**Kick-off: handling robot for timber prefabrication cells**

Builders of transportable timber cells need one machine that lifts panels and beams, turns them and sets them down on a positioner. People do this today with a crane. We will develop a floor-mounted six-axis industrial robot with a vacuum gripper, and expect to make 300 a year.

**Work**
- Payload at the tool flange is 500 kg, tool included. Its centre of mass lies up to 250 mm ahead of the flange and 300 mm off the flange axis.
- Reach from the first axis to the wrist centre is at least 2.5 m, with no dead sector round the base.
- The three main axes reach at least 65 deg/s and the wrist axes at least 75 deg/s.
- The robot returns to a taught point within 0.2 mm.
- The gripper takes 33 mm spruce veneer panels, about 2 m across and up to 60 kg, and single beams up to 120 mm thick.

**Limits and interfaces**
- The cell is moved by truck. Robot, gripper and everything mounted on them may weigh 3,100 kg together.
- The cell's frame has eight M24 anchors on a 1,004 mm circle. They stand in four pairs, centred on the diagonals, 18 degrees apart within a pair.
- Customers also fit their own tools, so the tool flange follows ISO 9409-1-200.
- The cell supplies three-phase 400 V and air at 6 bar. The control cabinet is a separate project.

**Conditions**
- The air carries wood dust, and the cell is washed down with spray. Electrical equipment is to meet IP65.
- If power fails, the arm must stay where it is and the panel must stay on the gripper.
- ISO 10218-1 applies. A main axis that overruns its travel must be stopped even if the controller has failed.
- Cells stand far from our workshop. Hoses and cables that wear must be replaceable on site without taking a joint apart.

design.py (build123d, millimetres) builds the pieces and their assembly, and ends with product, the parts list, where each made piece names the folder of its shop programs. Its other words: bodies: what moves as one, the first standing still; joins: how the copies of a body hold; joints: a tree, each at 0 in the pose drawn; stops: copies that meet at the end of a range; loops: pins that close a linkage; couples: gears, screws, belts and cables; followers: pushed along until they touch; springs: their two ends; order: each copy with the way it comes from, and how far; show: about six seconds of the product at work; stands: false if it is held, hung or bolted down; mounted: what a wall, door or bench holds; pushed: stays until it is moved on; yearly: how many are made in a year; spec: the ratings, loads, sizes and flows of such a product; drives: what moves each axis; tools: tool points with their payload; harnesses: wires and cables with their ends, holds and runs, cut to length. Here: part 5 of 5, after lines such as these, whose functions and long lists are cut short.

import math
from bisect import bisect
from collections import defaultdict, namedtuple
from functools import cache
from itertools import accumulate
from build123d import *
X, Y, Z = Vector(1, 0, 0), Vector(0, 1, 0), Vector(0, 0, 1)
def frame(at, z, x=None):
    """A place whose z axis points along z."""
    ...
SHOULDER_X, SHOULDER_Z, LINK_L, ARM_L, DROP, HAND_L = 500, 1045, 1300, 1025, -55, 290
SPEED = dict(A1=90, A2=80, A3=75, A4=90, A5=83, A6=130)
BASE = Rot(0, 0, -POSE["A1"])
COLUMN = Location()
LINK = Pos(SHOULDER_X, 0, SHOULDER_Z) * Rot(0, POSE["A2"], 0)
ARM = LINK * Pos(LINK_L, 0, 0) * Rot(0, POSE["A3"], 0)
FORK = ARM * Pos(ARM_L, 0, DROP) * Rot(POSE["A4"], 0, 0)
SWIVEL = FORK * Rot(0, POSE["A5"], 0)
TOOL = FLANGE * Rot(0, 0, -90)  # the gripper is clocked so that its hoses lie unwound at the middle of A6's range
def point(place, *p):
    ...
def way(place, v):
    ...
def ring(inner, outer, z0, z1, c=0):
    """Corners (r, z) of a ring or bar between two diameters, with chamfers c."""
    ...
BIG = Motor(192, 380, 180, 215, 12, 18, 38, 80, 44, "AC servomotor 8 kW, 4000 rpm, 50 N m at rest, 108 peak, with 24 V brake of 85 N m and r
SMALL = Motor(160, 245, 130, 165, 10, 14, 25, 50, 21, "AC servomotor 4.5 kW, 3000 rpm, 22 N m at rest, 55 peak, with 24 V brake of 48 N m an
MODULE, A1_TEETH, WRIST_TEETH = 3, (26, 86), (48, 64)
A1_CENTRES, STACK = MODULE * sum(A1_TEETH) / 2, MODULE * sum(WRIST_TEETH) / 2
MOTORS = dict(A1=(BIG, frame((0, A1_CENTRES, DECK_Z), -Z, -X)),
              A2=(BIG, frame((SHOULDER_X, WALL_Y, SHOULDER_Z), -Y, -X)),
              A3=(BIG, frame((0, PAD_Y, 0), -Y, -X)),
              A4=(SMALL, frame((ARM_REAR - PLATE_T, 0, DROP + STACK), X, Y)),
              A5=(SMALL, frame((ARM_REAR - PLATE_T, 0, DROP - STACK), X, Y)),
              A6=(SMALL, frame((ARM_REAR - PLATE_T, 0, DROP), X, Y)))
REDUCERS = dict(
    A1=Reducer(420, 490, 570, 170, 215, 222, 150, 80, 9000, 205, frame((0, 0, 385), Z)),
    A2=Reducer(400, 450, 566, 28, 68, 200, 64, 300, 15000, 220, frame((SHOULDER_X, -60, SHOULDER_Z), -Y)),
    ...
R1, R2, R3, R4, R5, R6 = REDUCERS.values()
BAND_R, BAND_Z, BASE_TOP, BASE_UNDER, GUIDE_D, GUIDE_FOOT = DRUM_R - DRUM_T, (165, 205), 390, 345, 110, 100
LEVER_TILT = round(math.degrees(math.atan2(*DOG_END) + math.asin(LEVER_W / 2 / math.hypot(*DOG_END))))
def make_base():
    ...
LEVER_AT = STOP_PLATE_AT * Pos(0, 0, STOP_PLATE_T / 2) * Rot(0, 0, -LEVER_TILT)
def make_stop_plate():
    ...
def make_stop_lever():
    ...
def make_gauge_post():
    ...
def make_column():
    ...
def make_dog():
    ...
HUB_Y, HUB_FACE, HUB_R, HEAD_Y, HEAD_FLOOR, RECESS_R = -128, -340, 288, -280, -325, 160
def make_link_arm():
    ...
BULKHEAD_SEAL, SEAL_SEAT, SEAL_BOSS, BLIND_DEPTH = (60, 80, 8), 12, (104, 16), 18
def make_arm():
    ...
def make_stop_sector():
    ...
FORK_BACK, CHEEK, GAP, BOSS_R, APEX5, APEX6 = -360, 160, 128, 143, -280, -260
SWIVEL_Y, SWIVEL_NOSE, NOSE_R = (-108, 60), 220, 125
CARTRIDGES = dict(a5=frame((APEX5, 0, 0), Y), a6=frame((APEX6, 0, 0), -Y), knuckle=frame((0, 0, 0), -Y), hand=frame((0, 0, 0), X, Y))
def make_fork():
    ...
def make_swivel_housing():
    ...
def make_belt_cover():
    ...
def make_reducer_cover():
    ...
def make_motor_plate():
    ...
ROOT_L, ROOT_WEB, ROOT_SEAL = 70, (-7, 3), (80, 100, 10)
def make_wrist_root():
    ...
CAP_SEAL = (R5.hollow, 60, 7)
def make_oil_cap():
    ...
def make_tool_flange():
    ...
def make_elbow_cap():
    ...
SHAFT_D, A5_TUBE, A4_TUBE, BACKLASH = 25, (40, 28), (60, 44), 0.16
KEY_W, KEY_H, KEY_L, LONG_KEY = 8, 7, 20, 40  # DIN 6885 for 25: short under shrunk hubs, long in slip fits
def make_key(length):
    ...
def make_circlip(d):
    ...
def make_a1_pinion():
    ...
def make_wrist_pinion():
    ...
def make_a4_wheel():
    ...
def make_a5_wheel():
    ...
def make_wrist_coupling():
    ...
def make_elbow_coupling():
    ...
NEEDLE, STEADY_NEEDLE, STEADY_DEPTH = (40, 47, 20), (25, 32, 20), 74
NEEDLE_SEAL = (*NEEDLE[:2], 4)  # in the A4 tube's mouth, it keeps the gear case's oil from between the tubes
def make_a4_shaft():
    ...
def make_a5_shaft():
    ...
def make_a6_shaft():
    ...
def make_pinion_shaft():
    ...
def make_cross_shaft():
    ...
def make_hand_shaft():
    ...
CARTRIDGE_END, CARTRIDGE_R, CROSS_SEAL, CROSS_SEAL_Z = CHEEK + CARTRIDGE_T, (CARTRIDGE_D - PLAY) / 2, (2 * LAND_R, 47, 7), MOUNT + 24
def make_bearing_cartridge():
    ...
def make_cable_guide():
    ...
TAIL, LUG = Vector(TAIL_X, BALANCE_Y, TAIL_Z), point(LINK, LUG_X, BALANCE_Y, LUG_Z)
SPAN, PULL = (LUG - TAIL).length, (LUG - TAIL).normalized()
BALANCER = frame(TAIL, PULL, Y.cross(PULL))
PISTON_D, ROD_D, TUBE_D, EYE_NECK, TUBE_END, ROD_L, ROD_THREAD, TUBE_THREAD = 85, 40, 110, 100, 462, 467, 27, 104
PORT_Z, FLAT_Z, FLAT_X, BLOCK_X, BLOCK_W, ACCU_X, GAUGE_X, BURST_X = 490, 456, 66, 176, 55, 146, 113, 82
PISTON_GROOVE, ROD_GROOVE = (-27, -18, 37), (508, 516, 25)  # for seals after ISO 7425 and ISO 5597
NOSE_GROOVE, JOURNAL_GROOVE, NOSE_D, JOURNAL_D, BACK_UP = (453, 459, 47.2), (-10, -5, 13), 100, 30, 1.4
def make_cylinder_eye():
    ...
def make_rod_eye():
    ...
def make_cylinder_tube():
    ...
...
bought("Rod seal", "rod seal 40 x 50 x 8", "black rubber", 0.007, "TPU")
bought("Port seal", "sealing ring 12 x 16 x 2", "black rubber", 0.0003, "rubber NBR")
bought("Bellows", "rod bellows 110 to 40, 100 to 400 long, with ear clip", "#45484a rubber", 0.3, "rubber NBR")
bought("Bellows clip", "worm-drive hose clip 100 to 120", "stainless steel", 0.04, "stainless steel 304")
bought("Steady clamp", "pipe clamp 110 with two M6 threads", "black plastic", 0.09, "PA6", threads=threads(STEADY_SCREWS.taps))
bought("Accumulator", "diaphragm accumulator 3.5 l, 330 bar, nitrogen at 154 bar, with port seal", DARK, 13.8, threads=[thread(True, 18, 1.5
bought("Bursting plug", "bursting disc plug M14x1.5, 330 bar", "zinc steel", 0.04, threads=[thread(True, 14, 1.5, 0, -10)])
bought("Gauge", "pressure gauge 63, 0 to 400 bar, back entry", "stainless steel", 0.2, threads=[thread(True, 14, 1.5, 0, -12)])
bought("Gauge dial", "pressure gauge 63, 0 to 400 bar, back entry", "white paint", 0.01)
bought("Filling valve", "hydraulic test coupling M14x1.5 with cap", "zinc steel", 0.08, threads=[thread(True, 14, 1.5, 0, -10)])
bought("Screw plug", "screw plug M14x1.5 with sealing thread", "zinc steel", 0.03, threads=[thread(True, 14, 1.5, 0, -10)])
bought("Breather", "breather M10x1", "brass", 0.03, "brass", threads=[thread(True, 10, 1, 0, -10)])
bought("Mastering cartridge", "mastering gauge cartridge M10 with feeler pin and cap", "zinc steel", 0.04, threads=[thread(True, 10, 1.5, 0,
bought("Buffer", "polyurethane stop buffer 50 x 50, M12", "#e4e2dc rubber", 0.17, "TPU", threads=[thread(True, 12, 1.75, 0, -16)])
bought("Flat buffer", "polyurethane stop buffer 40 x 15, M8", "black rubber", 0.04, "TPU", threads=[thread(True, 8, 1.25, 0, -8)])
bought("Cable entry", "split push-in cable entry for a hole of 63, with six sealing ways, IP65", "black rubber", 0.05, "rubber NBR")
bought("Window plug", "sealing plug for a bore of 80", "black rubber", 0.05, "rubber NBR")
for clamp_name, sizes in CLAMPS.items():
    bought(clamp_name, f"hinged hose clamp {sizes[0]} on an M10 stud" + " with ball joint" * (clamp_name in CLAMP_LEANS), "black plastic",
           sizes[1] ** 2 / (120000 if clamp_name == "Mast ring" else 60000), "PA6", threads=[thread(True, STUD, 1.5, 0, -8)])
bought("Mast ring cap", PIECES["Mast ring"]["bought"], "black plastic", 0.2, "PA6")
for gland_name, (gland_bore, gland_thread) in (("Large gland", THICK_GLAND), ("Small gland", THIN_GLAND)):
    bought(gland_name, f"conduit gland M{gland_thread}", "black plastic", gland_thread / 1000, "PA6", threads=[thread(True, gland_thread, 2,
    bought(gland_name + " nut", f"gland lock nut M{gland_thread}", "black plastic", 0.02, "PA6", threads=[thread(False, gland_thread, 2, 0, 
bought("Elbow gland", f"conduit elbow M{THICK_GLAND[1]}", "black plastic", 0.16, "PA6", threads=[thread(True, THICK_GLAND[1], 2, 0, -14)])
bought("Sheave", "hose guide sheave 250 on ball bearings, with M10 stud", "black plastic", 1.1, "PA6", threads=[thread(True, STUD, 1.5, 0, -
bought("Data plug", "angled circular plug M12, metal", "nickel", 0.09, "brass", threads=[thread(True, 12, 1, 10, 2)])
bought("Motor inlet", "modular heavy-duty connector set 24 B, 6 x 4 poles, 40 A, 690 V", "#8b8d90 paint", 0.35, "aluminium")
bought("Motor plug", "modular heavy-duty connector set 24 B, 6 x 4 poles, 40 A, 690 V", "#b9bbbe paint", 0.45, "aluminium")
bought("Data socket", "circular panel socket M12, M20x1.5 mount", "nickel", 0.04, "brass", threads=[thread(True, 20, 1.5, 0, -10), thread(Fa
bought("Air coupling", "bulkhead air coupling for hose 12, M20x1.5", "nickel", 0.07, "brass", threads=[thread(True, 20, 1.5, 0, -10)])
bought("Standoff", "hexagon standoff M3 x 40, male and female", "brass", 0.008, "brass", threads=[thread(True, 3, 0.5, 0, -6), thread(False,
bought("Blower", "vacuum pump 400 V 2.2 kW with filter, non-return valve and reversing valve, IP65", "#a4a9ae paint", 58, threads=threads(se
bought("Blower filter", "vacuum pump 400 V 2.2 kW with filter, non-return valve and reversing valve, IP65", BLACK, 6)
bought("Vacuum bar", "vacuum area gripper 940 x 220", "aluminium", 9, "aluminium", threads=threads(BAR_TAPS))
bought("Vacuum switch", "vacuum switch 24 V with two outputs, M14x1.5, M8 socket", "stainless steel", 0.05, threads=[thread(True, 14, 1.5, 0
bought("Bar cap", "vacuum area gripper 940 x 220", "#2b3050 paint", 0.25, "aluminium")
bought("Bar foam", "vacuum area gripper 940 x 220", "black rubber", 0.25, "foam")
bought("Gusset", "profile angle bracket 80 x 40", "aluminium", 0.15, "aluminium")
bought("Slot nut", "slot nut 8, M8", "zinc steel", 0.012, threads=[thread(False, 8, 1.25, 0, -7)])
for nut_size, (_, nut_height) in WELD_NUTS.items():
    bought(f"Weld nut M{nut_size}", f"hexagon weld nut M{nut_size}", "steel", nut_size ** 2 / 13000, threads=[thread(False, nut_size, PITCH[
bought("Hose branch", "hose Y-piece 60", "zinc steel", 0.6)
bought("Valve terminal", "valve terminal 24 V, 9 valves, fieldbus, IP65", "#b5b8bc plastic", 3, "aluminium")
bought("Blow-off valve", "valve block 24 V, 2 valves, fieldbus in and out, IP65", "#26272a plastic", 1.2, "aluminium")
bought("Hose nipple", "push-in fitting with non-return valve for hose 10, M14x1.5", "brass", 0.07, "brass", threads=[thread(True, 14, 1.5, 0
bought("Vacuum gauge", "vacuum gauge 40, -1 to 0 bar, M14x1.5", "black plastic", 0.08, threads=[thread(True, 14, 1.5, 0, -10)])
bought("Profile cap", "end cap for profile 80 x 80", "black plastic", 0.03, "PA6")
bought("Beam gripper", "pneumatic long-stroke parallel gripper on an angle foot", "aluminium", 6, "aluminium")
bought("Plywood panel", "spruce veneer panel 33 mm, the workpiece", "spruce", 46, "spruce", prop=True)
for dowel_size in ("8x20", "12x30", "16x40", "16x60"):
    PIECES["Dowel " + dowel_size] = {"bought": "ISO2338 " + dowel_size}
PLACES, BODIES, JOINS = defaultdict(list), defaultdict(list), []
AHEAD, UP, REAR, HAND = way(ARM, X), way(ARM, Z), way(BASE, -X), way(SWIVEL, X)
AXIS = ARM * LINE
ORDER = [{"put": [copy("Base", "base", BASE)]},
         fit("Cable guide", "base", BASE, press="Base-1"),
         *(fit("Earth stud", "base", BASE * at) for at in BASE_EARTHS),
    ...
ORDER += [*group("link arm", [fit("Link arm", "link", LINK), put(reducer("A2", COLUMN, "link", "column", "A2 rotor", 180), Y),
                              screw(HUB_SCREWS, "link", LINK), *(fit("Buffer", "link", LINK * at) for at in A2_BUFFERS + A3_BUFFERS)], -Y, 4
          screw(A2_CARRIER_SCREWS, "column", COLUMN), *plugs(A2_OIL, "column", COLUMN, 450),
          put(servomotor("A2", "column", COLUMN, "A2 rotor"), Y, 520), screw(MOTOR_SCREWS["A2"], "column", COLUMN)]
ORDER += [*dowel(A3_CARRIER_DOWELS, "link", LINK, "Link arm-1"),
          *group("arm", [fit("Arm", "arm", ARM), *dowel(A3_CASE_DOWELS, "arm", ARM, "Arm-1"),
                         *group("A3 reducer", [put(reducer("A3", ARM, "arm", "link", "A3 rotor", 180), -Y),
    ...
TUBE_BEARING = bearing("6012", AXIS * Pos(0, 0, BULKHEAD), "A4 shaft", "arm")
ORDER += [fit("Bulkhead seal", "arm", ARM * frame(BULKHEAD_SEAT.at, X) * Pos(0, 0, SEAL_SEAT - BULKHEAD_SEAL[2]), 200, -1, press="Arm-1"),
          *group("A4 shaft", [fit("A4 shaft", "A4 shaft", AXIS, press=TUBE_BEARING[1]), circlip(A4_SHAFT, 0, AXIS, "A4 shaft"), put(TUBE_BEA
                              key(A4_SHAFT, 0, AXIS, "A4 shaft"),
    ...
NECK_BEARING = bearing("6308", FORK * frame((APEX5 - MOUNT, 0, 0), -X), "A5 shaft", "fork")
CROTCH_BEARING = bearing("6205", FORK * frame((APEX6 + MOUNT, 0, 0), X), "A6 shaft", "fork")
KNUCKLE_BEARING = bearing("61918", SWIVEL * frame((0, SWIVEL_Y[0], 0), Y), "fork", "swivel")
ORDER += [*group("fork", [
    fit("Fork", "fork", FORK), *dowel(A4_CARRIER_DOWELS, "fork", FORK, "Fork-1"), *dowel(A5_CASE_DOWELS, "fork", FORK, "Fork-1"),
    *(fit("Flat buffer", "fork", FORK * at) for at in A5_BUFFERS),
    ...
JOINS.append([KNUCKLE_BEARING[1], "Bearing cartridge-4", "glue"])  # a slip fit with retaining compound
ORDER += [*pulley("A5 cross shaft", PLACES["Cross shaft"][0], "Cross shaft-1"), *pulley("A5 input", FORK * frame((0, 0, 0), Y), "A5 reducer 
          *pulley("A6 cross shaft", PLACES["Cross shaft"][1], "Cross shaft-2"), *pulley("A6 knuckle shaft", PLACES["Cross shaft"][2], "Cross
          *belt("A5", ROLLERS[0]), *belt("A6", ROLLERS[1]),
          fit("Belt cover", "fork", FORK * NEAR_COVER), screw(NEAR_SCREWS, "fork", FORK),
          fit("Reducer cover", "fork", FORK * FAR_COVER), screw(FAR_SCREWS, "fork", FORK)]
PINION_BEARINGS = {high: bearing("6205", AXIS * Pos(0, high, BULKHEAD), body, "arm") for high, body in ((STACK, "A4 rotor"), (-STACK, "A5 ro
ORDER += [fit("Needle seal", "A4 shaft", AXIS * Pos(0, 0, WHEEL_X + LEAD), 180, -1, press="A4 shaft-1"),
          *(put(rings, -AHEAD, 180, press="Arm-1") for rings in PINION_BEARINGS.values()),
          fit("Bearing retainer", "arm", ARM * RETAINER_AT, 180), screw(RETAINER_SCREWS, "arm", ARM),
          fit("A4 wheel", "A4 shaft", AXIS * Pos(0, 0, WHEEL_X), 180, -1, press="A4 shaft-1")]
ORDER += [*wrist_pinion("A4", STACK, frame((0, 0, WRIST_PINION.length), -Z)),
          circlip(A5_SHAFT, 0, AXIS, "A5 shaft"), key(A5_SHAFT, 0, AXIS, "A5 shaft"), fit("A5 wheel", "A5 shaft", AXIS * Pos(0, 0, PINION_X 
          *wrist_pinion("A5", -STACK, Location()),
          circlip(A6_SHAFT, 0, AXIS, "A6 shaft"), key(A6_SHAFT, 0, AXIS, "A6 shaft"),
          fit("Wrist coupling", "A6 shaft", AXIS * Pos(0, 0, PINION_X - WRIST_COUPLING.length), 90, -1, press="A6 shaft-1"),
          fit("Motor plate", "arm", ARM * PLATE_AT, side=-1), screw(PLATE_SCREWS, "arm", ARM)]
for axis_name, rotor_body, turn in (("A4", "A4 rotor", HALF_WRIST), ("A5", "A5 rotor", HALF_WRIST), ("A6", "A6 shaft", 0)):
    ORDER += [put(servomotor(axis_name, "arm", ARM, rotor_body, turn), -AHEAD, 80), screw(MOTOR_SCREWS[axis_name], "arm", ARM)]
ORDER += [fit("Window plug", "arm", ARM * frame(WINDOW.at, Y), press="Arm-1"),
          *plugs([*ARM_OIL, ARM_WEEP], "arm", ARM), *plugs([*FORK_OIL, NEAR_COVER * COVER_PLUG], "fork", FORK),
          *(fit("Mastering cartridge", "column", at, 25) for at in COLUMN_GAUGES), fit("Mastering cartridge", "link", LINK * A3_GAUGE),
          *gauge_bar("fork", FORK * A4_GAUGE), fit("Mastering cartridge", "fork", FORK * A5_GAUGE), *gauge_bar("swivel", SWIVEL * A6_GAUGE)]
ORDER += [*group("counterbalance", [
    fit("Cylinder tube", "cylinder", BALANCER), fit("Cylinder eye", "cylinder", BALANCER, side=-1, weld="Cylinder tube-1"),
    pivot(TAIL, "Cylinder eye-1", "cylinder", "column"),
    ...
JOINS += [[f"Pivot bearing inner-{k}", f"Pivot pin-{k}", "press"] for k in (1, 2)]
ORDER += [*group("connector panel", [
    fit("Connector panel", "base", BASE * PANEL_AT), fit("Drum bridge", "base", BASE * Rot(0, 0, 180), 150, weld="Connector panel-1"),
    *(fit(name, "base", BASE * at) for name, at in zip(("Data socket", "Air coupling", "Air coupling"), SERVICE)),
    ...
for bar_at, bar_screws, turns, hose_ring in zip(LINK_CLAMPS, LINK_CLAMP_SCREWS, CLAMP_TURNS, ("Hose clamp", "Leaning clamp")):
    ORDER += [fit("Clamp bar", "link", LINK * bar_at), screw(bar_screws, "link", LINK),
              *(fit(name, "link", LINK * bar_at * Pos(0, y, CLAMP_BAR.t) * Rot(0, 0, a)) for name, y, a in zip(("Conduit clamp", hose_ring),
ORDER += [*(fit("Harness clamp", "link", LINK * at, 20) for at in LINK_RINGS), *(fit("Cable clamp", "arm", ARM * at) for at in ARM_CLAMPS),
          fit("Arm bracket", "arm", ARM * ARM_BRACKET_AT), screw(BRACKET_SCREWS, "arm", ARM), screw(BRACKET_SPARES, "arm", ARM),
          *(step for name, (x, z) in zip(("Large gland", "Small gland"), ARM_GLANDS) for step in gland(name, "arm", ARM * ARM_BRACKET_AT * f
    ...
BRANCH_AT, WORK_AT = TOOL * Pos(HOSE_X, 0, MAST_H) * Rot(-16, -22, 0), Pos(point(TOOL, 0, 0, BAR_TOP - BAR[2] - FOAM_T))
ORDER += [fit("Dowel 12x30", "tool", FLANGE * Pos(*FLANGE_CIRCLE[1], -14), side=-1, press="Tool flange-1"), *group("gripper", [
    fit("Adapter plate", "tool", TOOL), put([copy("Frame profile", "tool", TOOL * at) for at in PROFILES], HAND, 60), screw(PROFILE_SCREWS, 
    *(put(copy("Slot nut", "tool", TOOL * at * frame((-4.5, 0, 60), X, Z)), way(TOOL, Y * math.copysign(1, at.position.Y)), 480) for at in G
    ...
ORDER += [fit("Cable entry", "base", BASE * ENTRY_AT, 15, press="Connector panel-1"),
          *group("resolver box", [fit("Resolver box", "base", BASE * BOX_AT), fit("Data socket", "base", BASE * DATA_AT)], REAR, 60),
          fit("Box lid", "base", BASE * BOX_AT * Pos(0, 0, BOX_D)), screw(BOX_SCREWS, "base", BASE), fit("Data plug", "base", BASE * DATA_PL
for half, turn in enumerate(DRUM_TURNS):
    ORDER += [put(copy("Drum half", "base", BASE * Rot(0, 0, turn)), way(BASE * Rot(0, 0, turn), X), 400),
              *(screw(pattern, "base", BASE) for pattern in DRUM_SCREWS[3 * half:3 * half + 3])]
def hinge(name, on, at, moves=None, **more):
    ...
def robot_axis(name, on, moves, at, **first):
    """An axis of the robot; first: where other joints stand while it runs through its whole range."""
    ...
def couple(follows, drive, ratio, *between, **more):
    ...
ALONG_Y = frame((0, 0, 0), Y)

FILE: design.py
JOINTS = [robot_axis("A1", "base", "column", R1.at), robot_axis("A2", "column", "link", LINK * frame((0, HUB_Y, 0), Y)), robot_axis("A3", "link", "arm", ARM * R3.at, A5=0),
          robot_axis("A4", "arm", "fork", FORK * frame((FORK_BACK, 0, 0), X), A5=0, A6=15, slider=SLIDER_TRAVEL), robot_axis("A5", "fork", "swivel", FORK * ALONG_Y, A6=50),
          robot_axis("A6", "swivel", "tool", SWIVEL * frame((SWIVEL_NOSE, 0, 0), X), A4=12, A5=-5, slider=SLIDER_TRAVEL),
          hinge("cylinder", "column", frame(TAIL, Y), range=[-4, 19]),
          {"name": "rod", "type": "slide", "on": "cylinder", "moves": "rod", "at": point(BALANCER, 0, 0, PORT_Z), "axis": PULL, "range": [734 - SPAN, 1029 - SPAN]},
          hinge("stop lever", "base", BASE * LEVER_AT, range=[0, 2 * LEVER_TILT]),
          {"name": "slider", "type": "slide", "on": "arm", "moves": "slider", "at": point(ARM * SLIDE_AT, GUIDE_RODS[0]), "axis": AHEAD, "range": [0, SLIDER_TRAVEL]},
          # The workpiece only sticks to the foam, by the vacuum, and is let go downward.
          {"name": "workpiece", "type": "slide", "on": "tool", "moves": "workpiece", "at": WORK_AT.position, "axis": -Z, "range": [0, 50], "loose": True, "holds_by": "load"},
          hinge("A1 gear", "column", R1.at), hinge("A1 rotor", "column", MOTORS["A1"][1]), hinge("A2 rotor", "column", MOTORS["A2"][1]),
          hinge("A3 rotor", "arm", ARM * MOTORS["A3"][1]), hinge("A4 shaft", "arm", AXIS), hinge("A4 rotor", "arm", ARM * MOTORS["A4"][1]),
          hinge("A5 input", "fork", FORK * R5.at), hinge("A5 cross shaft", "fork", FORK * CARTRIDGES["a5"]), hinge("A5 shaft", "fork", AXIS),
          hinge("A5 rotor", "arm", ARM * MOTORS["A5"][1]),
          hinge("A6 input", "swivel", SWIVEL * CARTRIDGES["hand"]), hinge("A6 knuckle shaft", "fork", FORK * CARTRIDGES["knuckle"]),
          hinge("A6 cross shaft", "fork", FORK * CARTRIDGES["a6"]), hinge("A6 shaft", "fork", AXIS)]
# The controller keeps each axis in its range; the buffers of A1, A2, A3 and A5 are met a degree beyond it.
STOPS = [{"joint": "stop lever", "at": at, "between": ["Stop lever-1", f"Buffer-{k}"]} for k, at in ((1, 0), (2, 2 * LEVER_TILT))]
STOPS += [{"joint": "slider", "at": at, "between": ["Slider-1", name]} for at, name in ((0, "Rod bracket-1"), (SLIDER_TRAVEL, "Retractor tray-1"))]
A1_STAGE, WRIST_STAGE = A1_TEETH[1] / A1_TEETH[0], WRIST_TEETH[1] / WRIST_TEETH[0]

# The wrist is a differential: the A5 motor also turns with A4, the A6 motor with A4 and A5. Each train follows its own axis only
COUPLES = [*(couple(shaft, axis, REDUCERS[axis].ratio, f"{axis} reducer input-1", f"{axis} reducer {'case' if axis == 'A2' else 'carrier'}-1", unit=True)
             for axis, shaft in zip(REDUCERS, ("A1 gear", "A2 rotor", "A3 rotor", "A4 shaft", "A5 input", "A6 input"))),
           couple("A1 rotor", "A1 gear", A1_STAGE, "A1 pinion-1", "A1 reducer input-1"),
           couple("A4 rotor", "A4 shaft", -WRIST_STAGE, "Wrist pinion-1", "A4 wheel-1"),
           couple("A5 cross shaft", "A5 input", 1, "Pulley-1", "Pulley-2", belt="A5 belt-1"),
           couple("A5 shaft", "A5 cross shaft", 1, "Hollow mitre gear-1", "Mitre gear-2"),
           couple("A5 rotor", "A5 shaft", -WRIST_STAGE, "Wrist pinion-2", "A5 wheel-1"),
           couple("A6 knuckle shaft", "A6 input", -1, "Mitre gear-5", "Mitre gear-4"),
           couple("A6 cross shaft", "A6 knuckle shaft", 1, "Pulley-3", "Pulley-4", belt="A6 belt-1"),
           couple("A6 shaft", "A6 cross shaft", -1, "Mitre gear-1", "Mitre gear-3")]


def drive(axis, motor, number, stage=1, **more):
    """Torque at the joint: the motor's at rest times the gearing at 85 %, within the reducer's rating at the axis's top speed."""
    at_rest, peak = (50, 108) if MOTORS[axis][0] is BIG else (22, 55)
    gain, limit = 0.85 * stage * REDUCERS[axis].ratio, REDUCERS[axis].rated * (90 / SPEED[axis]) ** 0.3
    return {"joint": axis, "by": [f"{motor} stator-{number}", f"{motor} rotor-{number}"], "rated": round(min(at_rest * gain, limit)),
            "peak": round(min(peak * gain, 2.5 * limit)), "speed": SPEED[axis], "brake": True, **more}


DRIVES = [drive("A1", "Main motor", 1, A1_STAGE), drive("A2", "Main motor", 2), drive("A3", "Main motor", 3), drive("A4", "Wrist motor", 1, WRIST_STAGE),
          drive("A5", "Wrist motor", 2, WRIST_STAGE, **{"with": "A4"}), drive("A6", "Wrist motor", 3, **{"with": "A4"})]

# ---------------------------------------------------------------- wiring
# The controller's cabinet, with fuses, drives, brake outputs and stop circuit, is left out: its cables end at the connector panel.
# Of those, the two motor cables and the resolver board's data cable are drawn, and the tool's bus cable and air supply are not
# Earth: a core to each motor and to the pump, and 10 mm2 from the leading frame contact of each inlet to a stud of its own on the base;
# a third stud, on the foot, takes the cell's bonding lead. The boxes are bonded by their screws on bare faces.
# Drives, 3 x 400 V: A1 to A3 by inlet 1 at 1.6 N m per A, A4 to A6 by inlet 2 at 2.15. Each cable bears its motor's torque at rest;
# that of A1, which holds no weight, bears the 22 N m of a working cycle.
# The harness takes A1's turn by twisting along the axis, so each motor's cable is a set of thin torsion-rated single cores, each with its screen
# Brakes, 24 V, 1.5 A each, shut without current: a screened pair in each motor's set. The cabinet's stop button cuts drives and brakes.
# Resolvers, 7 V at 8 kHz, 50 mA each, and motor temperatures: four screened pairs to J1 to J6 of the resolver board, each screen on pin 9.
# The board takes 24 V, 0.3 A and RS-485 by data socket 2.
# Vacuum pump, 3 x 400 V, 5 A from a contactor in the cabinet, and its reversing valve, 24 V, 1 A, which lets the panel go: inlet 2.
# Valve terminal, 24 V, 2 A and fieldbus: data socket 1. It switches air at 6 bar to the two beam grippers, and reads the vacuum switch,
# without whose signal the robot does not lift. A non-return valve between pump and reversing valve keeps the vacuum of filter and hose if the pump stops.
DATA_NETS = ("+24V", "DATA_A", "GND", "DATA_B")
POWER = dict(A1=(4, 14), A2=(10, 31), A3=(10, 31), A4=(2.5, 10), A5=(2.5, 10), A6=(2.5, 10))  # mm2, A
ENDS, HOLDS, CABLES = {}, {}, []


def resolver_nets(axis):
    return "EXC_P", "EXC_N", f"SIN_{axis}_P", f"SIN_{axis}_N", f"COS_{axis}_P", f"COS_{axis}_N", "TEMP_" + axis, "GND"


def place_of(name):
    piece, number = name.rsplit("-", 1)
    return PLACES[piece][int(number) - 1]


def end_on(name, by, at, out, **more):
    return {"on": name, "by": by, "at": point(place_of(name), at), "out": way(place_of(name), out), **more}


def hold(name):
    """Where a ring clamp or a gland grips."""
    at, piece = place_of(name), name.rsplit("-", 1)[0]
    if piece in CLAMPS:
        at = at * ring_place(piece) * frame((0, 0, 0), X)
    else:
        at = at * (ELBOW_MOUTH if piece == "Elbow gland" else Location()) * Pos(0, 0, 7)
    return {"by": name, "at": at.position, "along": way(at, Z)}


def led(link, *points):
    return [point(link, p) for p in points]


def motor_lead(use, *via):
    """A run to a motor's plug; the cores of its power cable lie in a braid."""
    return {"via": via, "cover": "braid"} if use == "power" else via


def cable(kind, start, end, nets, colours, amps, first_pin=1, first_end_pin=1):
    cores = [[net, str(first_pin + k), str(first_end_pin + k), colour, load] for k, (net, colour, load) in enumerate(zip(nets, colours.split(), amps))]
    return {"kind": kind, "from": start, "to": end, "cores": cores}


for count, axis_name in enumerate(MOTORS):
    motor = MOTORS[axis_name][0]
    section, load = POWER[axis_name]
    case_name, power_plug = (f"Main motor case-{count + 1}", "M40 6") if motor is BIG else (f"Wrist motor case-{count - 2}", "M23 6")
    for use, plug, mouth in zip(("power", "resolver"), (power_plug, "M17 8"), motor_sockets(motor)):
        ENDS[f"{axis_name} {use}"] = end_on(case_name, plug, mouth, Z, fitted_in_place=True, keyed="by the lead's length and label")
    ENDS[f"J{count + 1}"] = {"board": "Resolver board-1", "ref": f"J{count + 1}", "fitted_in_place": True, "keyed": "by the lead's label"}
    inlet, power, pins_before = f"inlet {count // 3 + 1}", axis_name + " power", 6 * (count % 3)
    CABLES += [*(cable(f"1x{section} screened robot cable", inlet, power, [f"{core}_{axis_name}"], colour, [amps], pins_before + pin, pin)
                 for core, pin, colour, amps in (("U", 1, "black", load), ("V", 2, "brown", load), ("PE", 3, "green-yellow", 0), ("W", 6, "grey", load))),
               cable("2x1 screened robot cable", inlet, power, [f"BRAKE{pole}_{axis_name}" for pole in "+-"], "red blue", (1.5, 1.5), pins_before + 4, 4),
               cable("8x0.25 screened robot cable", f"J{count + 1}", axis_name + " resolver", resolver_nets(axis_name), "white brown green yellow grey pink blue red", [0.05] * 2 + [0.002] * 6)]
for count in (1, 2):
    ENDS[f"inlet {count}"] = end_on("Junction box-1", "heavy-duty 24", point(JUNCTION_AT.inverse() * INLETS[count - 1], 0, 0, -8), Z, drawn=f"Motor inlet-{count}",
                                    amps=40, mm2=10, keyed="coding pins")
    ENDS[f"air {count}"] = end_on(f"Air coupling-{count}", "fitting", (0, 0, -10), -Z)
    ENDS[f"valve air {count}"] = end_on("Valve terminal-1", "fitting", (30 * count, -50, 40), -Y)
    CABLES.append({"kind": "PU hose", "d": 12, "from": f"air {count}", "to": f"valve air {count}"})
ENDS.update({"bus": end_on("Connector panel-1", "M12 4", point(PANEL_AT.inverse() * SERVICE[0], 0, 0, -10), Z, drawn="Data socket-1"),
             "valve bus": end_on("Valve terminal-1", "M12 4", (95, -50, 40), -Y, fitted_in_place=True),
             "pump": end_on("Blower-1", "M23 6", (60, -205, 170), -Y, fitted_in_place=True)})
CABLES += [cable("4x0.75 screened robot cable green", "bus", "valve bus", ("TOOL_24V", "BUS_A", "TOOL_0V", "BUS_B"), "brown white blue black", (2, 0.05, 2, 0.05)),
           cable("6x1 robot cable", "inlet 2", "pump", ("PUMP_U", "PUMP_V", "PUMP_PE", "RELEASE+", "RELEASE-", "PUMP_W"),
                 "black brown green-yellow red blue grey", (5, 5, 0, 1, 1, 5), 19)]
HOLDS.update({"base": hold("Harness clamp-1"), "deck": hold("Harness clamp-2"), "thin tail": hold("Small gland-1"), "hub": hold("Harness clamp-3"),
              "head": hold("Harness clamp-4"), "thin arm": hold("Small gland-2"), "A3 side": hold("Cable clamp-1"), "rear": hold("Cable clamp-2"),
              "thick tail": hold("Elbow gland-1"), "stay": hold("Conduit clamp-1"), "low": hold("Conduit clamp-2"), "high": hold("Conduit clamp-3"),
              "thick arm": hold("Large gland-1"), "tray": hold("Small gland-3"), "tool": hold("Hand ring-1"),
              "resolvers": {"at": point(BASE, -395, 175, 353), "along": way(BASE, (1, -0.4, 0))}})
HOLDS.update({f"entry {k}": {"by": "Cable entry-1", "at": point(BASE * ENTRY_AT, *p, ENTRY_RIM[1] / 2), "along": way(BASE, X), "after": "Cable entry-1"}
              for k, p in enumerate(PLUG_SPOTS, 1)})
THIN, THICK, TAN = "conduit 43", "conduit 59", "brown conduit 53"  # their protector rings, and the ties between hose and conduit, are left off
RUNS = [*([f"J{k}", 37, f"entry {k}", length, "resolvers"] for k, length in enumerate((89, 94, 85, 90, 81, 85), 1)),
        {"via": ["resolvers", 395, *led(BASE, (-300, 110, 400), (-320, 30, 390)), "base"], "cover": "ties"},
        *({"via": [f"inlet {k}", 285, *led(BASE, (-420, y, 355)), "base"], "cover": "ties"} for k, y in ((1, 30), (2, -35))),
        *([end, length, *led(BASE, (-380, y, 290), (-350, y / 2, 400)), "base"] for end, length, y in (("bus", 465, -150), ("air 1", 490, -195), ("air 2", 520, -240))),
        {"via": ["base", 1520, *led(BASE, (-300, 0, 115), (-170, 0, 62), (-40, 0, 115), (0, 0, 290), (0, 0, 600)), "deck"], "cover": "braid"},
        *(motor_lead(use, "deck", length, *led(COLUMN, (-60, 10, 1225), (-145, 30, 1130), (-190, 50, 860), (-155, y, 815)), "A1 " + use)
          for use, length, y in (("power", 775, 100), ("resolver", 845, 140))),
        *(motor_lead(use, "deck", length, *led(COLUMN, (25, 50, 1220), (85, 110, 1150), (170, 100, 1095), (290, 70, z), (360, 120, z)), "A2 " + use)
          for use, length, z in (("power", 640, 1070), ("resolver", 690, 1020))),
        ["deck", 640, *led(COLUMN, (-5, 60, 1225), (10, 200, 1170), (60, 340, 1020)), "pump"],
        {"via": ["deck", 950, *led(COLUMN, (-65, -15, 1230), (-145, -30, 1130), (-205, -45, 850), (-275, -110, 710)), "thin tail"], "cover": "braid"},
        {"via": ["deck", 1040, *led(COLUMN, (-70, 0, 1230), (-165, -5, 1130), (-235, -40, 850), (-300, -100, 700), (-385, -190, 680)), "thick tail"], "cover": "braid"},
        {"via": ["thin tail", 1300, *led(COLUMN, (-200, -460, 650), (100, -510, 670), (340, -460, 800)), "hub", 1175, *led(LINK, (300, -410, 5), (900, -400, 0)), "head",
                 960, *led(COLUMN, (1330, -450, 2170), (1560, -380, 2290)), "thin arm"], "cover": THIN},
        {"via": ["thin arm", 440, *led(ARM, (340, 120, 190)), "A3 side", 335, "rear"], "cover": "braid"},
        motor_lead("power", "rear", 520, *led(ARM, (-300, 200, 120), (-300, 255, 40), (-170, 290, 26)), "A3 power"),
        ["rear", 455, *led(ARM, (-260, 220, 90), (-200, 260, -26)), "A3 resolver"],
        *(motor_lead(use, "rear", length + more, *led(ARM, (-290, 210, 90), (-290, 170, z - 10)), f"{axis} {use}")
          for axis, length, z in (("A5", 675, DROP - STACK), ("A6", 500, DROP)) for use, more in (("power", 0), ("resolver", 20))),
        motor_lead("power", "rear", 300, "A4 power"), ["rear", 305, "A4 resolver"],
        {"via": ["thick tail", 640, *led(COLUMN, (-290, -490, 570), (-185, -560, 560), (-85, -590, 580), (10, -590, 635)), "stay",
                 850, *led(COLUMN, (266, -585, 691), (381, -585, 740), (499, -585, 838), (572, -585, 978), (609, -585, 1116)), "low", 758, "high",
                 1090, *led(COLUMN, (1270, -560, 2010), (1450, -500, 2130), (1650, -330, 2240)), "thick arm"], "cover": THICK},
        {"via": ["thick arm", 500, *led(ARM, (500, 130, 280), (470, 240, 365)), "tray"], "cover": "braid"},
        {"via": ["tray", 2980, *led(ARM, (-270, 278, 388), (-385, 235, 388), (-425, 130, 388), (-385, 25, 388), (-270, -18, 388), (250, 20, 375), (540, 60, 290), (750, 80, 230),
                                    (950, 90, 180), (1150, 60, 110)), "tool"], "cover": THIN},
        *(["tool", length, *led(TOOL, (x, 335, 130)), "valve " + use] for use, x, length in (("air 1", 90, 420), ("air 2", 110, 415), ("bus", 130, 385)))]

HARNESSES = [
    {"name": "Cable set", "after": "Screw M12x45-1", "ends": ENDS, "holds": HOLDS, "runs": RUNS, "cables": CABLES},
    *({"name": f"Earth lead {k}", "after": "Screw M12x45-1", "runs": [["frame", 215, *led(BASE, (-470, side * 46, 308), (-440, side * 105, 250)), "stud"]],
       "ends": {"frame": end_on(f"Motor inlet-{k}", "ferrule", (0, -45, -8), -Z), "stud": end_on(f"Earth stud-{k}", "ring M6", (0, 0, 7), -X, row=Z)},
       "wires": [["PE", "frame.1", "stud.1", "10 mm2 green-yellow flex"]]} for k, side in ((1, 1), (2, -1))),
    {"name": "Vacuum switch lead", "runs": [["switch", 90, "valve"]],
     "ends": {"switch": end_on("Vacuum switch-1", "M8 4", (0, 0, SWITCH_H), Z), "valve": end_on("Valve terminal-1", "M8 4", (-35, -50, 40), -Y)},
     "cables": [cable("4x0.25 cable", "valve", "switch", ("SENSOR_24V", "VACUUM_LOW", "SENSOR_0V", "GRIPPED"), "brown white blue black", [0.05] * 4)]},
    {"name": "Data lead", "after": "Screw M12x45-1", "runs": [["socket", 120, "board"]],
     "ends": {"socket": end_on("Resolver box-1", "M12 4", point(BOX_AT.inverse() * DATA_AT, 0, 0, -10), way(BOX_AT.inverse() * DATA_AT, -Z), drawn="Data socket-2"),
              "board": {"board": "Resolver board-1", "ref": "J7"}},
     "cables": [cable("4x0.25 screened cable", "socket", "board", DATA_NETS, "brown white blue black", (0.3, 0.05, 0.3, 0.05))]},
    {"name": "Data cable", "runs": [["plug", 625, *led(BASE, (-530, 295, 240), (-620, 190, 150)), "floor"]], "cables": [{"kind": "data cable", "d": 10, "from": "plug", "to": "floor"}],
     "ends": {"plug": end_on("Data socket-2", "M12 4", point(DATA_AT.inverse() * DATA_PLUG_AT, DATA_GLAND), -X, drawn="Data plug-1"),
              "floor": {"by": "open", "at": point(BASE, -950, 110, 8), "out": way(BASE, X)}}},
    # Bus and air go from valve to valve between the profiles, under the adapter plate, by angled plugs
    {"name": "Bus link", "runs": [["rear", 825, *led(TOOL, (-55, -120, -70), (-70, 150, -75), (-80, 370, -70)), "front"]],
     "ends": {"rear": end_on("Blow-off valve-1", "M12 4", (-55, 45, 34), Y, exit=way(TOOL, -Z)), "front": end_on("Valve terminal-1", "M12 4", (-82, -50, 40), -Y, exit=way(TOOL, -Z))},
     "cables": [cable("4x0.75 screened cable green", "rear", "front", ("TOOL_24V", "BUS_A", "TOOL_0V", "BUS_B"), "brown white blue black", (1, 0.05, 1, 0.05))]},
    {"name": "Air link", "runs": [["rear", 780, *led(TOOL, (-25, -120, -70), (-40, 150, -75), (-58, 380, -70)), "front"]], "cables": [{"kind": "PU hose", "d": 10, "from": "front", "to": "rear"}],
     "ends": {"rear": end_on("Blow-off valve-1", "fitting", (-25, 45, 34), Y), "front": end_on("Valve terminal-1", "fitting", (-60, -50, 40), -Y)}},
    # The blow-off air reaches the front bar through the branch hoses.
    {"name": "Blow-off hose", "runs": [["valve", 240, "bar"]], "cables": [{"kind": "PU hose brown", "d": 10, "from": "valve", "to": "bar"}],
     "ends": {"valve": end_on("Blow-off valve-1", "fitting", (-75, -25, 34), -X), "bar": end_on("Hose nipple-1", "fitting", (0, 0, NIPPLE_H), Z)}},
    *({"name": f"Floor cable {k}", "runs": [{"via": ["plug", 480, "floor"], "cover": "grey sleeve"}],
       "ends": {"plug": end_on(f"Motor inlet-{k}", "heavy-duty 24", HOOD_GLAND, -Y, drawn=f"Motor plug-{k}", amps=40, keyed="coding pins"),
                "floor": {"by": "open", "at": point(BASE, -950, at.position.Y, 16), "out": way(BASE, X)}},
       "cables": [{"kind": "motor cable", "d": 26, "from": "plug", "to": "floor"}]} for k, at in enumerate(INLETS, 1)),
    {"name": "Suction hose", "ends": {"pump": end_on("Blower filter-1", "fitting", SUCTION.position, -Y), "branch": end_on("Hose branch-1", "fitting", BRANCH_INLET.position, way(BRANCH_INLET, Z))},
     "holds": {"stay": hold("Hose clamp-1"), "low": hold("Hose clamp-2"), "high": hold("Leaning clamp-1")},
     "runs": [{"via": ["pump", 2000, *led(COLUMN, (-390, -50, 1120), (-490, -350, 1000), (-560, -580, 760), (-410, -660, 530), (-200, -680, 490)), "stay",
                       975, *led(COLUMN, (271, -660, 611), (395, -665, 730), (470, -665, 868), (510, -650, 1042)), "low", 762, "high",
                       2550, *led(COLUMN, (1344, -392, 2288), (1754, -153, 2560), (2010, -68, 2615), (2280, -43, 2580), (2500, -104, 2440), (2580, -250, 2230)), "branch"], "cover": TAN}],
     "cables": [{"kind": "PU hose brown", "d": 44, "from": "pump", "to": "branch"}]},
    *({"name": f"Branch hose {k}", "runs": [{"via": ["branch", length, "bar"], "cover": TAN}], "cables": [{"kind": "PU hose brown", "d": 44, "from": "branch", "to": "bar"}],
       "ends": {"branch": end_on("Hose branch-1", "fitting", mouth.position, way(mouth, Z)), "bar": end_on(f"Vacuum bar-{k}", "fitting", (HOSE_X, 0, 30), Z)}}
      for k, mouth, length in zip((1, 2), BRANCH_MOUTHS, (465, 510))),
    *({"name": f"Gripper {k} {use}", "runs": [["valve", 185, "gripper"]], "cables": [{"kind": "PU hose", "d": 6, "from": "valve", "to": "gripper"}],
       "ends": {"valve": end_on("Valve terminal-1", "fitting", (side * 92 + x, 50, 40), Y), "gripper": end_on(f"Beam gripper-{k}", "fitting", (x, 61, 60), -Y)}}
      for k, side in ((1, 1), (2, -1)) for use, x in (("open", -12), ("shut", 12)))]


def placed(name, piece):
    return [at * piece for at in PLACES[name]]


if __name__ == "__main__":
    assembly = Compound(children=[
        *placed("Base", make_base()),  # Base
        *placed("Cable guide", make_cable_guide()),  # Cable guide
        *placed("Earth stud", make_round(EARTH_STUD)),  # Earth stud
        *placed("Harness clamp", make_ring_clamp("Harness clamp")),  # Harness clamp
        *placed("Column", make_column()),  # Column
        *placed("A1 reducer case", make_reducer_case("A1")),  # A1 reducer case
        *placed("A1 reducer carrier", make_reducer_carrier("A1")),  # A1 reducer carrier
        *placed("A1 reducer input", make_reducer_input("A1")),  # A1 reducer input
        *placed("A1 output seal", make_output_seal("A1")),  # A1 output seal
        *placed("A1 main bearing", make_main_bearing("A1")),  # A1 main bearing
        *placed("Deck seal", make_round(ring(GUIDE_D - LIP, 130, 0, 12, 1))),  # Deck seal
        *placed("Screw plug", make_fitting(14, 19, 14, 9)),  # Screw plug
        *placed("Main motor rotor", make_motor_rotor(BIG)),  # Main motor rotor
        *placed("Main motor case", make_motor_case(BIG)),  # Main motor case
        *placed("Main motor stator", make_round(motor_insides(BIG)["stator"])),  # Main motor stator
        *placed("Main motor brake", make_round(motor_insides(BIG)["brake"])),  # Main motor brake
        *placed("Main motor resolver", make_round(motor_insides(BIG)["resolver"])),  # Main motor resolver
        *placed("Main motor bearing", make_round(motor_insides(BIG)["bearing"])),  # Main motor bearing
        *placed("A1 pinion", make_a1_pinion()),  # A1 pinion
        *placed("Clamp post", make_clamp_post()),  # Clamp post
        *placed("Link arm", make_link_arm()),  # Link arm
        *placed("A2 reducer case", make_reducer_case("A2")),  # A2 reducer case
        *placed("A2 reducer carrier", make_reducer_carrier("A2")),  # A2 reducer carrier
        *placed("A2 reducer input", make_reducer_input("A2")),  # A2 reducer input
        *placed("A2 output seal", make_output_seal("A2")),  # A2 output seal
        *placed("A2 main bearing", make_main_bearing("A2")),  # A2 main bearing
        *placed("Arm", make_arm()),  # Arm
        *placed("A3 reducer case", make_reducer_case("A3")),  # A3 reducer case
        *placed("A3 reducer carrier", make_reducer_carrier("A3")),  # A3 reducer carrier
        *placed("A3 reducer input", make_reducer_input("A3")),  # A3 reducer input
        *placed("A3 output seal", make_output_seal("A3")),  # A3 output seal
        *placed("A3 main bearing", make_main_bearing("A3")),  # A3 main bearing
        *placed("Elbow cap", make_elbow_cap()),  # Elbow cap
        *placed("Elbow coupling", make_elbow_coupling()),  # Elbow coupling
        *placed("Wrist root", make_wrist_root()),  # Wrist root
        *placed("A4 reducer case", make_reducer_case("A4")),  # A4 reducer case
        *placed("A4 reducer carrier", make_reducer_carrier("A4")),  # A4 reducer carrier
        *placed("A4 reducer input", make_reducer_input("A4")),  # A4 reducer input
        *placed("A4 output seal", make_output_seal("A4")),  # A4 output seal
        *placed("A4 main bearing", make_main_bearing("A4")),  # A4 main bearing
        *placed("Bearing 6308 outer", make_outer_ring("6308")),  # Bearing 6308 outer
        *placed("Bearing 6308 inner", make_inner_ring("6308")),  # Bearing 6308 inner
        *placed("Bearing 6205 outer", make_outer_ring("6205")),  # Bearing 6205 outer
        *placed("Bearing 6205 inner", make_inner_ring("6205")),  # Bearing 6205 inner
        *placed("Bearing 61918 outer", make_outer_ring("61918")),  # Bearing 61918 outer
        *placed("Bearing 61918 inner", make_inner_ring("61918")),  # Bearing 61918 inner
        *placed("Fork", make_fork()),  # Fork
        *placed("A6 shaft", make_a6_shaft()),  # A6 shaft
        *placed("Key", make_key(KEY_L)),  # Key
        *placed("Mitre gear", make_mitre_gear(SHAFT_D)),  # Mitre gear
        *placed("A5 shaft", make_a5_shaft()),  # A5 shaft
        *placed("Hollow mitre gear", make_mitre_gear(A5_TUBE[0])),  # Hollow mitre gear
        *placed("Bearing cartridge", make_bearing_cartridge()),  # Bearing cartridge
        *placed("Cross shaft", make_cross_shaft()),  # Cross shaft
        *placed("Swivel housing", make_swivel_housing()),  # Swivel housing
        *placed("A6 reducer case", make_reducer_case("A6")),  # A6 reducer case
        *placed("A6 reducer carrier", make_reducer_carrier("A6")),  # A6 reducer carrier
        *placed("A6 reducer input", make_reducer_input("A6")),  # A6 reducer input
        *placed("A6 output seal", make_output_seal("A6")),  # A6 output seal
        *placed("A6 main bearing", make_main_bearing("A6")),  # A6 main bearing
        *placed("Tool flange", make_tool_flange()),  # Tool flange
        *placed("A5 reducer case", make_reducer_case("A5")),  # A5 reducer case
        *placed("A5 reducer carrier", make_reducer_carrier("A5")),  # A5 reducer carrier
        *placed("A5 reducer input", make_reducer_input("A5")),  # A5 reducer input
        *placed("A5 output seal", make_output_seal("A5")),  # A5 output seal
        *placed("A5 main bearing", make_main_bearing("A5")),  # A5 main bearing
        *placed("Pulley", make_pulley()),  # Pulley
        *placed("A5 belt", make_belt(-APEX5)),  # A5 belt
        *placed("Tension roller", make_round(ROLLER)),  # Tension roller
        *placed("A6 belt", make_belt(-APEX6)),  # A6 belt
        *placed("Belt cover", make_belt_cover()),  # Belt cover
        *placed("Reducer cover", make_reducer_cover()),  # Reducer cover
        *placed("Bearing 6012 outer", make_outer_ring("6012")),  # Bearing 6012 outer
        *placed("Bearing 6012 inner", make_inner_ring("6012")),  # Bearing 6012 inner
        *placed("A4 shaft", make_a4_shaft()),  # A4 shaft
        *placed("A4 wheel", make_a4_wheel()),  # A4 wheel
        *placed("Needle bearing", make_needle_bearing(*NEEDLE)),  # Needle bearing
        *placed("Pinion shaft", make_pinion_shaft()),  # Pinion shaft
        *placed("Wrist pinion", make_wrist_pinion()),  # Wrist pinion
        *placed("Wrist coupling", make_wrist_coupling()),  # Wrist coupling
        *placed("A5 wheel", make_a5_wheel()),  # A5 wheel
        *placed("Motor plate", make_motor_plate()),  # Motor plate
        *placed("Wrist motor rotor", make_motor_rotor(SMALL)),  # Wrist motor rotor
        *placed("Wrist motor case", make_motor_case(SMALL)),  # Wrist motor case
        *placed("Wrist motor stator", make_round(motor_insides(SMALL)["stator"])),  # Wrist motor stator
        *placed("Wrist motor brake", make_round(motor_insides(SMALL)["brake"])),  # Wrist motor brake
        *placed("Wrist motor resolver", make_round(motor_insides(SMALL)["resolver"])),  # Wrist motor resolver
        *placed("Wrist motor bearing", make_round(motor_insides(SMALL)["bearing"])),  # Wrist motor bearing
        *placed("Window plug", make_round(WINDOW_PLUG)),  # Window plug
        *placed("Mastering cartridge", make_mastering_cartridge()),  # Mastering cartridge
        *placed("Cylinder tube", make_cylinder_tube()),  # Cylinder tube
        *placed("Cylinder eye", make_cylinder_eye()),  # Cylinder eye
        *placed("Pivot bearing outer", make_round(PIVOT_OUTER)),  # Pivot bearing outer
        *placed("Pivot bearing inner", make_round(PIVOT_INNER)),  # Pivot bearing inner
        *placed("Piston rod", make_piston_rod()),  # Piston rod
        *placed("Rod O-ring", make_o_ring(26, 2.5)),  # Rod O-ring
        *placed("Piston", make_piston()),  # Piston
        *placed("Piston seal", make_round(ring(2 * PISTON_GROOVE[2], PISTON_D + SQUEEZE, *PISTON_GROOVE[:2], 2.5))),  # Piston seal
        *placed("Cylinder head", make_cylinder_head()),  # Cylinder head
        *placed("Rod seal", make_round(ring(ROD_D - SQUEEZE, 2 * ROD_GROOVE[2], *ROD_GROOVE[:2], 2.5))),  # Rod seal
        *placed("Tube O-ring", make_o_ring(94, 3.5)),  # Tube O-ring
        *placed("Bellows", make_bellows()),  # Bellows
        *placed("Rod eye", make_rod_eye()),  # Rod eye
        *placed("Port seal", make_round(ring(12, 16, 0, 2))),  # Port seal
        *placed("Port block", make_port_block()),  # Port block

        *placed("Accumulator", make_round(ACCUMULATOR)),  # Accumulator
        *placed("Gauge", make_round(GAUGE)),  # Gauge
        *placed("Gauge dial", make_gauge_dial()),  # Gauge dial
        *placed("Filling valve", make_fitting(14, 19, 18, 38)),  # Filling valve
        *placed("Breather", make_fitting(10, 17, 16, 42)),  # Breather
        *placed("Pivot pin", make_pivot_pin()),  # Pivot pin
        *placed("Tail cap", make_tail_cap()),  # Tail cap
        *placed("Link cap", make_link_cap()),  # Link cap
        *placed("Connector panel", make_connector_panel()),  # Connector panel
        *placed("Data socket", make_data_socket()),  # Data socket
        *placed("Air coupling", make_fitting(20, 24, 20, 36)),  # Air coupling
        *placed("Standoff", make_standoff()),  # Standoff
        *placed("Resolver board", make_resolver_board()),  # Resolver board
        *placed("Resolver box", make_resolver_box()),  # Resolver box
        *placed("Box lid", make_box_lid()),  # Box lid
        *placed("Spacer", make_round(ring(5.5, 10, -JUNCTION_D, -2))),  # Spacer
        *placed("Junction box", make_junction_box()),  # Junction box
        *placed("Blank plate", make_blank_plate()),  # Blank plate
        *placed("Weld nut M4", make_weld_nut(4)),  # Weld nut M4
        *placed("Motor inlet", make_inlet()),  # Motor inlet
        *placed("Motor plug", make_hood()),  # Motor plug
        *placed("Tail box", make_tail_box()),  # Tail box
        *placed("Large gland", make_gland(*THICK_GLAND)),  # Large gland
        *placed("Large gland nut", make_gland_nut(THICK_GLAND[1])),  # Large gland nut
        *placed("Small gland", make_gland(*THIN_GLAND)),  # Small gland
        *placed("Small gland nut", make_gland_nut(THIN_GLAND[1])),  # Small gland nut
        *placed("Hose stay", make_hose_stay()),  # Hose stay
        *placed("Conduit clamp", make_ring_clamp("Conduit clamp")),  # Conduit clamp
        *placed("Hose clamp", make_ring_clamp("Hose clamp")),  # Hose clamp
        *placed("Leaning clamp", make_ring_clamp("Leaning clamp")),  # Leaning clamp
        *placed("Clamp bar", make_clamp_bar()),  # Clamp bar
        *placed("Cable clamp", make_ring_clamp("Cable clamp")),  # Cable clamp
        *placed("Arm bracket", make_arm_bracket()),  # Arm bracket
        *placed("Retractor rail", make_retractor_rail()),  # Retractor rail
        *placed("Weld nut M8", make_weld_nut(8)),  # Weld nut M8
        *placed("Retractor tray", make_retractor_tray()),  # Retractor tray
        *placed("Slider", make_slider()),  # Slider
        *placed("Guide sleeve", make_guide_sleeve()),  # Guide sleeve
        *placed("Guide rod", make_guide_rod()),  # Guide rod
        *placed("Return spring", make_return_spring()),  # Return spring
        *placed("Rod bracket", make_rod_bracket()),  # Rod bracket
        *placed("Blower shelf", make_blower_shelf()),  # Blower shelf
        *placed("Blower", make_blower()),  # Blower
        *placed("Blower filter", make_blower_filter()),  # Blower filter
        *placed("Adapter plate", make_adapter_plate()),  # Adapter plate
        *placed("Frame profile", make_frame_profile()),  # Frame profile
        *placed("Slot nut", make_slot_nut()),  # Slot nut
        *placed("Gusset", make_gusset()),  # Gusset
        *placed("Vacuum bar", make_vacuum_bar()),  # Vacuum bar
        *placed("Bar foam", make_bar_foam()),  # Bar foam
        *placed("Bar cap", make_bar_cap()),  # Bar cap
        *placed("Mast", make_mast()),  # Mast
        *placed("Mast ring", make_mast_ring(False)),  # Mast ring
        *placed("Mast ring cap", make_mast_ring(True)),  # Mast ring cap
        *placed("Hose branch", make_hose_branch()),  # Hose branch
        *placed("Valve terminal", make_valve_terminal()),  # Valve terminal
        *placed("Beam gripper", make_beam_gripper()),  # Beam gripper
        *placed("Retractor lid", make_retractor_lid()),  # Retractor lid
        *placed("Plywood panel", make_plywood_panel()),  # Plywood panel
        *placed("Drum half", make_drum_half()),  # Drum half
        *placed("Drum bridge", make_drum_bridge()),  # Drum bridge
        *placed("Data plug", make_data_plug()),  # Data plug
        *placed("Elbow gland", make_elbow_gland(*THICK_GLAND)),  # Elbow gland
        *placed("Sheave", make_sheave()),  # Sheave
        *placed("Hand bracket", make_hand_bracket()),  # Hand bracket
        *placed("Hand ring", make_ring_clamp("Hand ring")),  # Hand ring
        *placed("Blow-off valve", make_blow_off_valve()),  # Blow-off valve
        *placed("Hose nipple", make_fitting(14, 19, 17, NIPPLE_H)),  # Hose nipple
        *placed("Vacuum gauge", make_vacuum_gauge()),  # Vacuum gauge
        *placed("Profile cap", make_profile_cap()),  # Profile cap
        *placed("Tube back-up ring", make_round(ring(2 * NOSE_GROOVE[2], NOSE_D, 0, BACK_UP))),  # Tube back-up ring
        *placed("Rod back-up ring", make_round(ring(2 * JOURNAL_GROOVE[2], JOURNAL_D, 0, BACK_UP))),  # Rod back-up ring
        *placed("Bellows clip", make_band_clip(115)),  # Bellows clip
        *placed("Steady clamp", make_steady_clamp()),  # Steady clamp
        *placed("Bursting plug", make_fitting(14, 17, 12, 18)),  # Bursting plug
        *placed("Screw M6x16", make_screw(6, 16)),  # Screw M6x16
        *placed("Screw M12x70", make_screw(12, 70)),  # Screw M12x70
        *placed("Elbow seal", make_shaft_seal(*ELBOW_SEAL)),  # Elbow seal
        *placed("Root seal", make_shaft_seal(*ROOT_SEAL)),  # Root seal
        *placed("Neck seal", make_shaft_seal(*NECK_SEAL)),  # Neck seal
        *placed("Tube seal", make_shaft_seal(*TUBE_SEAL)),  # Tube seal
        *placed("Cross shaft seal", make_shaft_seal(*CROSS_SEAL)),  # Cross shaft seal
        *placed("Knuckle seal", make_shaft_seal(*KNUCKLE_SEAL)),  # Knuckle seal
        *placed("Cap seal", make_shaft_seal(*CAP_SEAL)),  # Cap seal
        *placed("Bulkhead seal", make_shaft_seal(*BULKHEAD_SEAL)),  # Bulkhead seal
        *placed("Needle seal", make_shaft_seal(*NEEDLE_SEAL)),  # Needle seal
        *placed("Cable entry", make_round(CABLE_ENTRY, ENTRY_WAYS)),  # Cable entry
        *placed("Circlip 25", make_circlip(25)),  # Circlip 25
        *placed("Circlip 40", make_circlip(40)),  # Circlip 40
        *placed("Circlip 60", make_circlip(60)),  # Circlip 60
        *placed("Long key", make_key(LONG_KEY)),  # Long key
        *placed("Steady bearing", make_needle_bearing(*STEADY_NEEDLE)),  # Steady bearing
        *placed("Hand shaft", make_hand_shaft()),  # Hand shaft
        *placed("Oil cap", make_oil_cap()),  # Oil cap
        *placed("Stop plate", make_stop_plate()),  # Stop plate
        *placed("Stop lever", make_stop_lever()),  # Stop lever
        *placed("Stop sector", make_stop_sector()),  # Stop sector
        *placed("Gauge post", make_gauge_post()),  # Gauge post
        *placed("Gauge bar", make_gauge_bar()),  # Gauge bar
        *placed("Bearing retainer", make_bearing_retainer()),  # Bearing retainer
        *placed("Buffer", make_round(BUFFER)),  # Buffer
        *placed("Flat buffer", make_round(FLAT_BUFFER)),  # Flat buffer
        *placed("Dog", make_dog()),  # Dog
        *placed("Dowel 8x20", make_dowel(8, 20)),  # Dowel 8x20
        *placed("Dowel 12x30", make_dowel(12, 30)),  # Dowel 12x30
        *placed("Dowel 16x40", make_dowel(16, 40)),  # Dowel 16x40
        *placed("Dowel 16x60", make_dowel(16, 60)),  # Dowel 16x60
        *placed("Screw M5x16", make_screw(5, 16)),  # Screw M5x16
        *placed("Screw M12x120", make_screw(12, 120)),  # Screw M12x120
        *placed("Screw M16x110", make_screw(16, 110)),  # Screw M16x110
        *placed("Screw M20x60", make_screw(20, 60)),  # Screw M20x60
        *placed("Vacuum switch", make_fitting(14, 19, 18, SWITCH_H)),  # Vacuum switch
        *placed("Screw M3x8", make_screw(3, 8)),  # Screw M3x8
        *placed("Screw M4x10", make_screw(4, 10)),  # Screw M4x10
        *placed("Screw M5x75", make_screw(5, 75)),  # Screw M5x75
        *placed("Screw M5x85", make_screw(5, 85)),  # Screw M5x85
        *placed("Screw M6x20", make_screw(6, 20)),  # Screw M6x20
        *placed("Screw M6x50", make_screw(6, 50)),  # Screw M6x50
        *placed("Screw M8x16", make_screw(8, 16)),  # Screw M8x16
        *placed("Screw M8x20", make_screw(8, 20)),  # Screw M8x20
        *placed("Screw M8x30", make_screw(8, 30)),  # Screw M8x30
        *placed("Screw M8x35", make_screw(8, 35)),  # Screw M8x35
        *placed("Screw M8x120", make_screw(8, 120)),  # Screw M8x120
        *placed("Screw M10x20", make_screw(10, 20)),  # Screw M10x20
        *placed("Screw M10x25", make_screw(10, 25)),  # Screw M10x25
        *placed("Screw M10x30", make_screw(10, 30)),  # Screw M10x30
        *placed("Screw M10x40", make_screw(10, 40)),  # Screw M10x40
        *placed("Screw M10x100", make_screw(10, 100)),  # Screw M10x100
        *placed("Screw M10x110", make_screw(10, 110)),  # Screw M10x110
        *placed("Screw M12x25", make_screw(12, 25)),  # Screw M12x25
        *placed("Screw M12x30", make_screw(12, 30)),  # Screw M12x30
        *placed("Screw M12x40", make_screw(12, 40)),  # Screw M12x40
        *placed("Screw M12x45", make_screw(12, 45)),  # Screw M12x45
        *placed("Screw M12x130", make_screw(12, 130)),  # Screw M12x130
        *placed("Screw M16x60", make_screw(16, 60)),  # Screw M16x60
        *placed("Screw M16x70", make_screw(16, 70)),  # Screw M16x70
    ])

product = {
    "name": "Six-axis industrial robot, 500 kg, with vacuum gripper",
    "yearly": 300,
    "pieces": PIECES,
    "bodies": BODIES,
    "joins": JOINS,
    # Hose and tool conduit follow each axis through its whole range: A3, A4 and A6 with the wrist stretched, A5 with the gripper turned across the forearm.
    # The ranges are the bare robot's: gripper and panel meet the forearm before A5 reaches its ends, and the cell's software keeps them clear.
    "joints": JOINTS,
    "loops": [{"between": ["rod", "link"], "at": LUG, "axis": Y}],
    "couples": COUPLES,
    "stops": STOPS,
    "followers": [{"joint": "stop lever", "between": ["Stop lever-1", "Dog-1"], "pushed": True}],
    "springs": [{"copy": "Bellows-1", "from": ["cylinder", point(BALANCER, 0, 0, 520)], "to": ["rod", point(BALANCER, 0, 0, SPAN - EYE_NECK)]},
                *({"copy": f"Return spring-{k}", "from": ["slider", at.position], "to": ["arm", point(at, 0, 0, SPRING_FITTED)]}
                  for k, at in enumerate(PLACES["Return spring"], 1))],
    "drives": DRIVES,
    "tools": [{"on": "Tool flange-1", "at": TOOL.position, "payload_kg": 500}],
    "harnesses": HARNESSES,
    "order": ORDER,
    "stands": False,
    "mounted": ["Base-1"],
    "show": [{"move": {"A2": -21, "A3": 10, "A5": 11}, "seconds": 1.2},
             {"move": {"A1": 105, "A6": 15}, "seconds": 1.5},
             {"move": {"A4": 22.5, "A5": -34}, "seconds": 1},
             {"move": {"A2": 8, "A3": 14.5, "A4": 0, "A5": -22.5, "A6": 50}, "seconds": 1.2},
             {"move": {"A1": -85, "A2": -21, "A3": 10, "A5": 11, "A6": 10}, "seconds": 2.5},
             {"move": {"A1": 0, "A2": 0, "A3": 0, "A5": 0, "A6": 0}, "seconds": 1.5}],
    "spec": {"grams": 2605000,
             "flows": [{"of": "oil", "bar": 232, "in": point(BALANCER, 0, 31, 400), "out": point(BALANCER, ACCU_X, 0, PORT_Z - 10), "bore": 8}]},
}
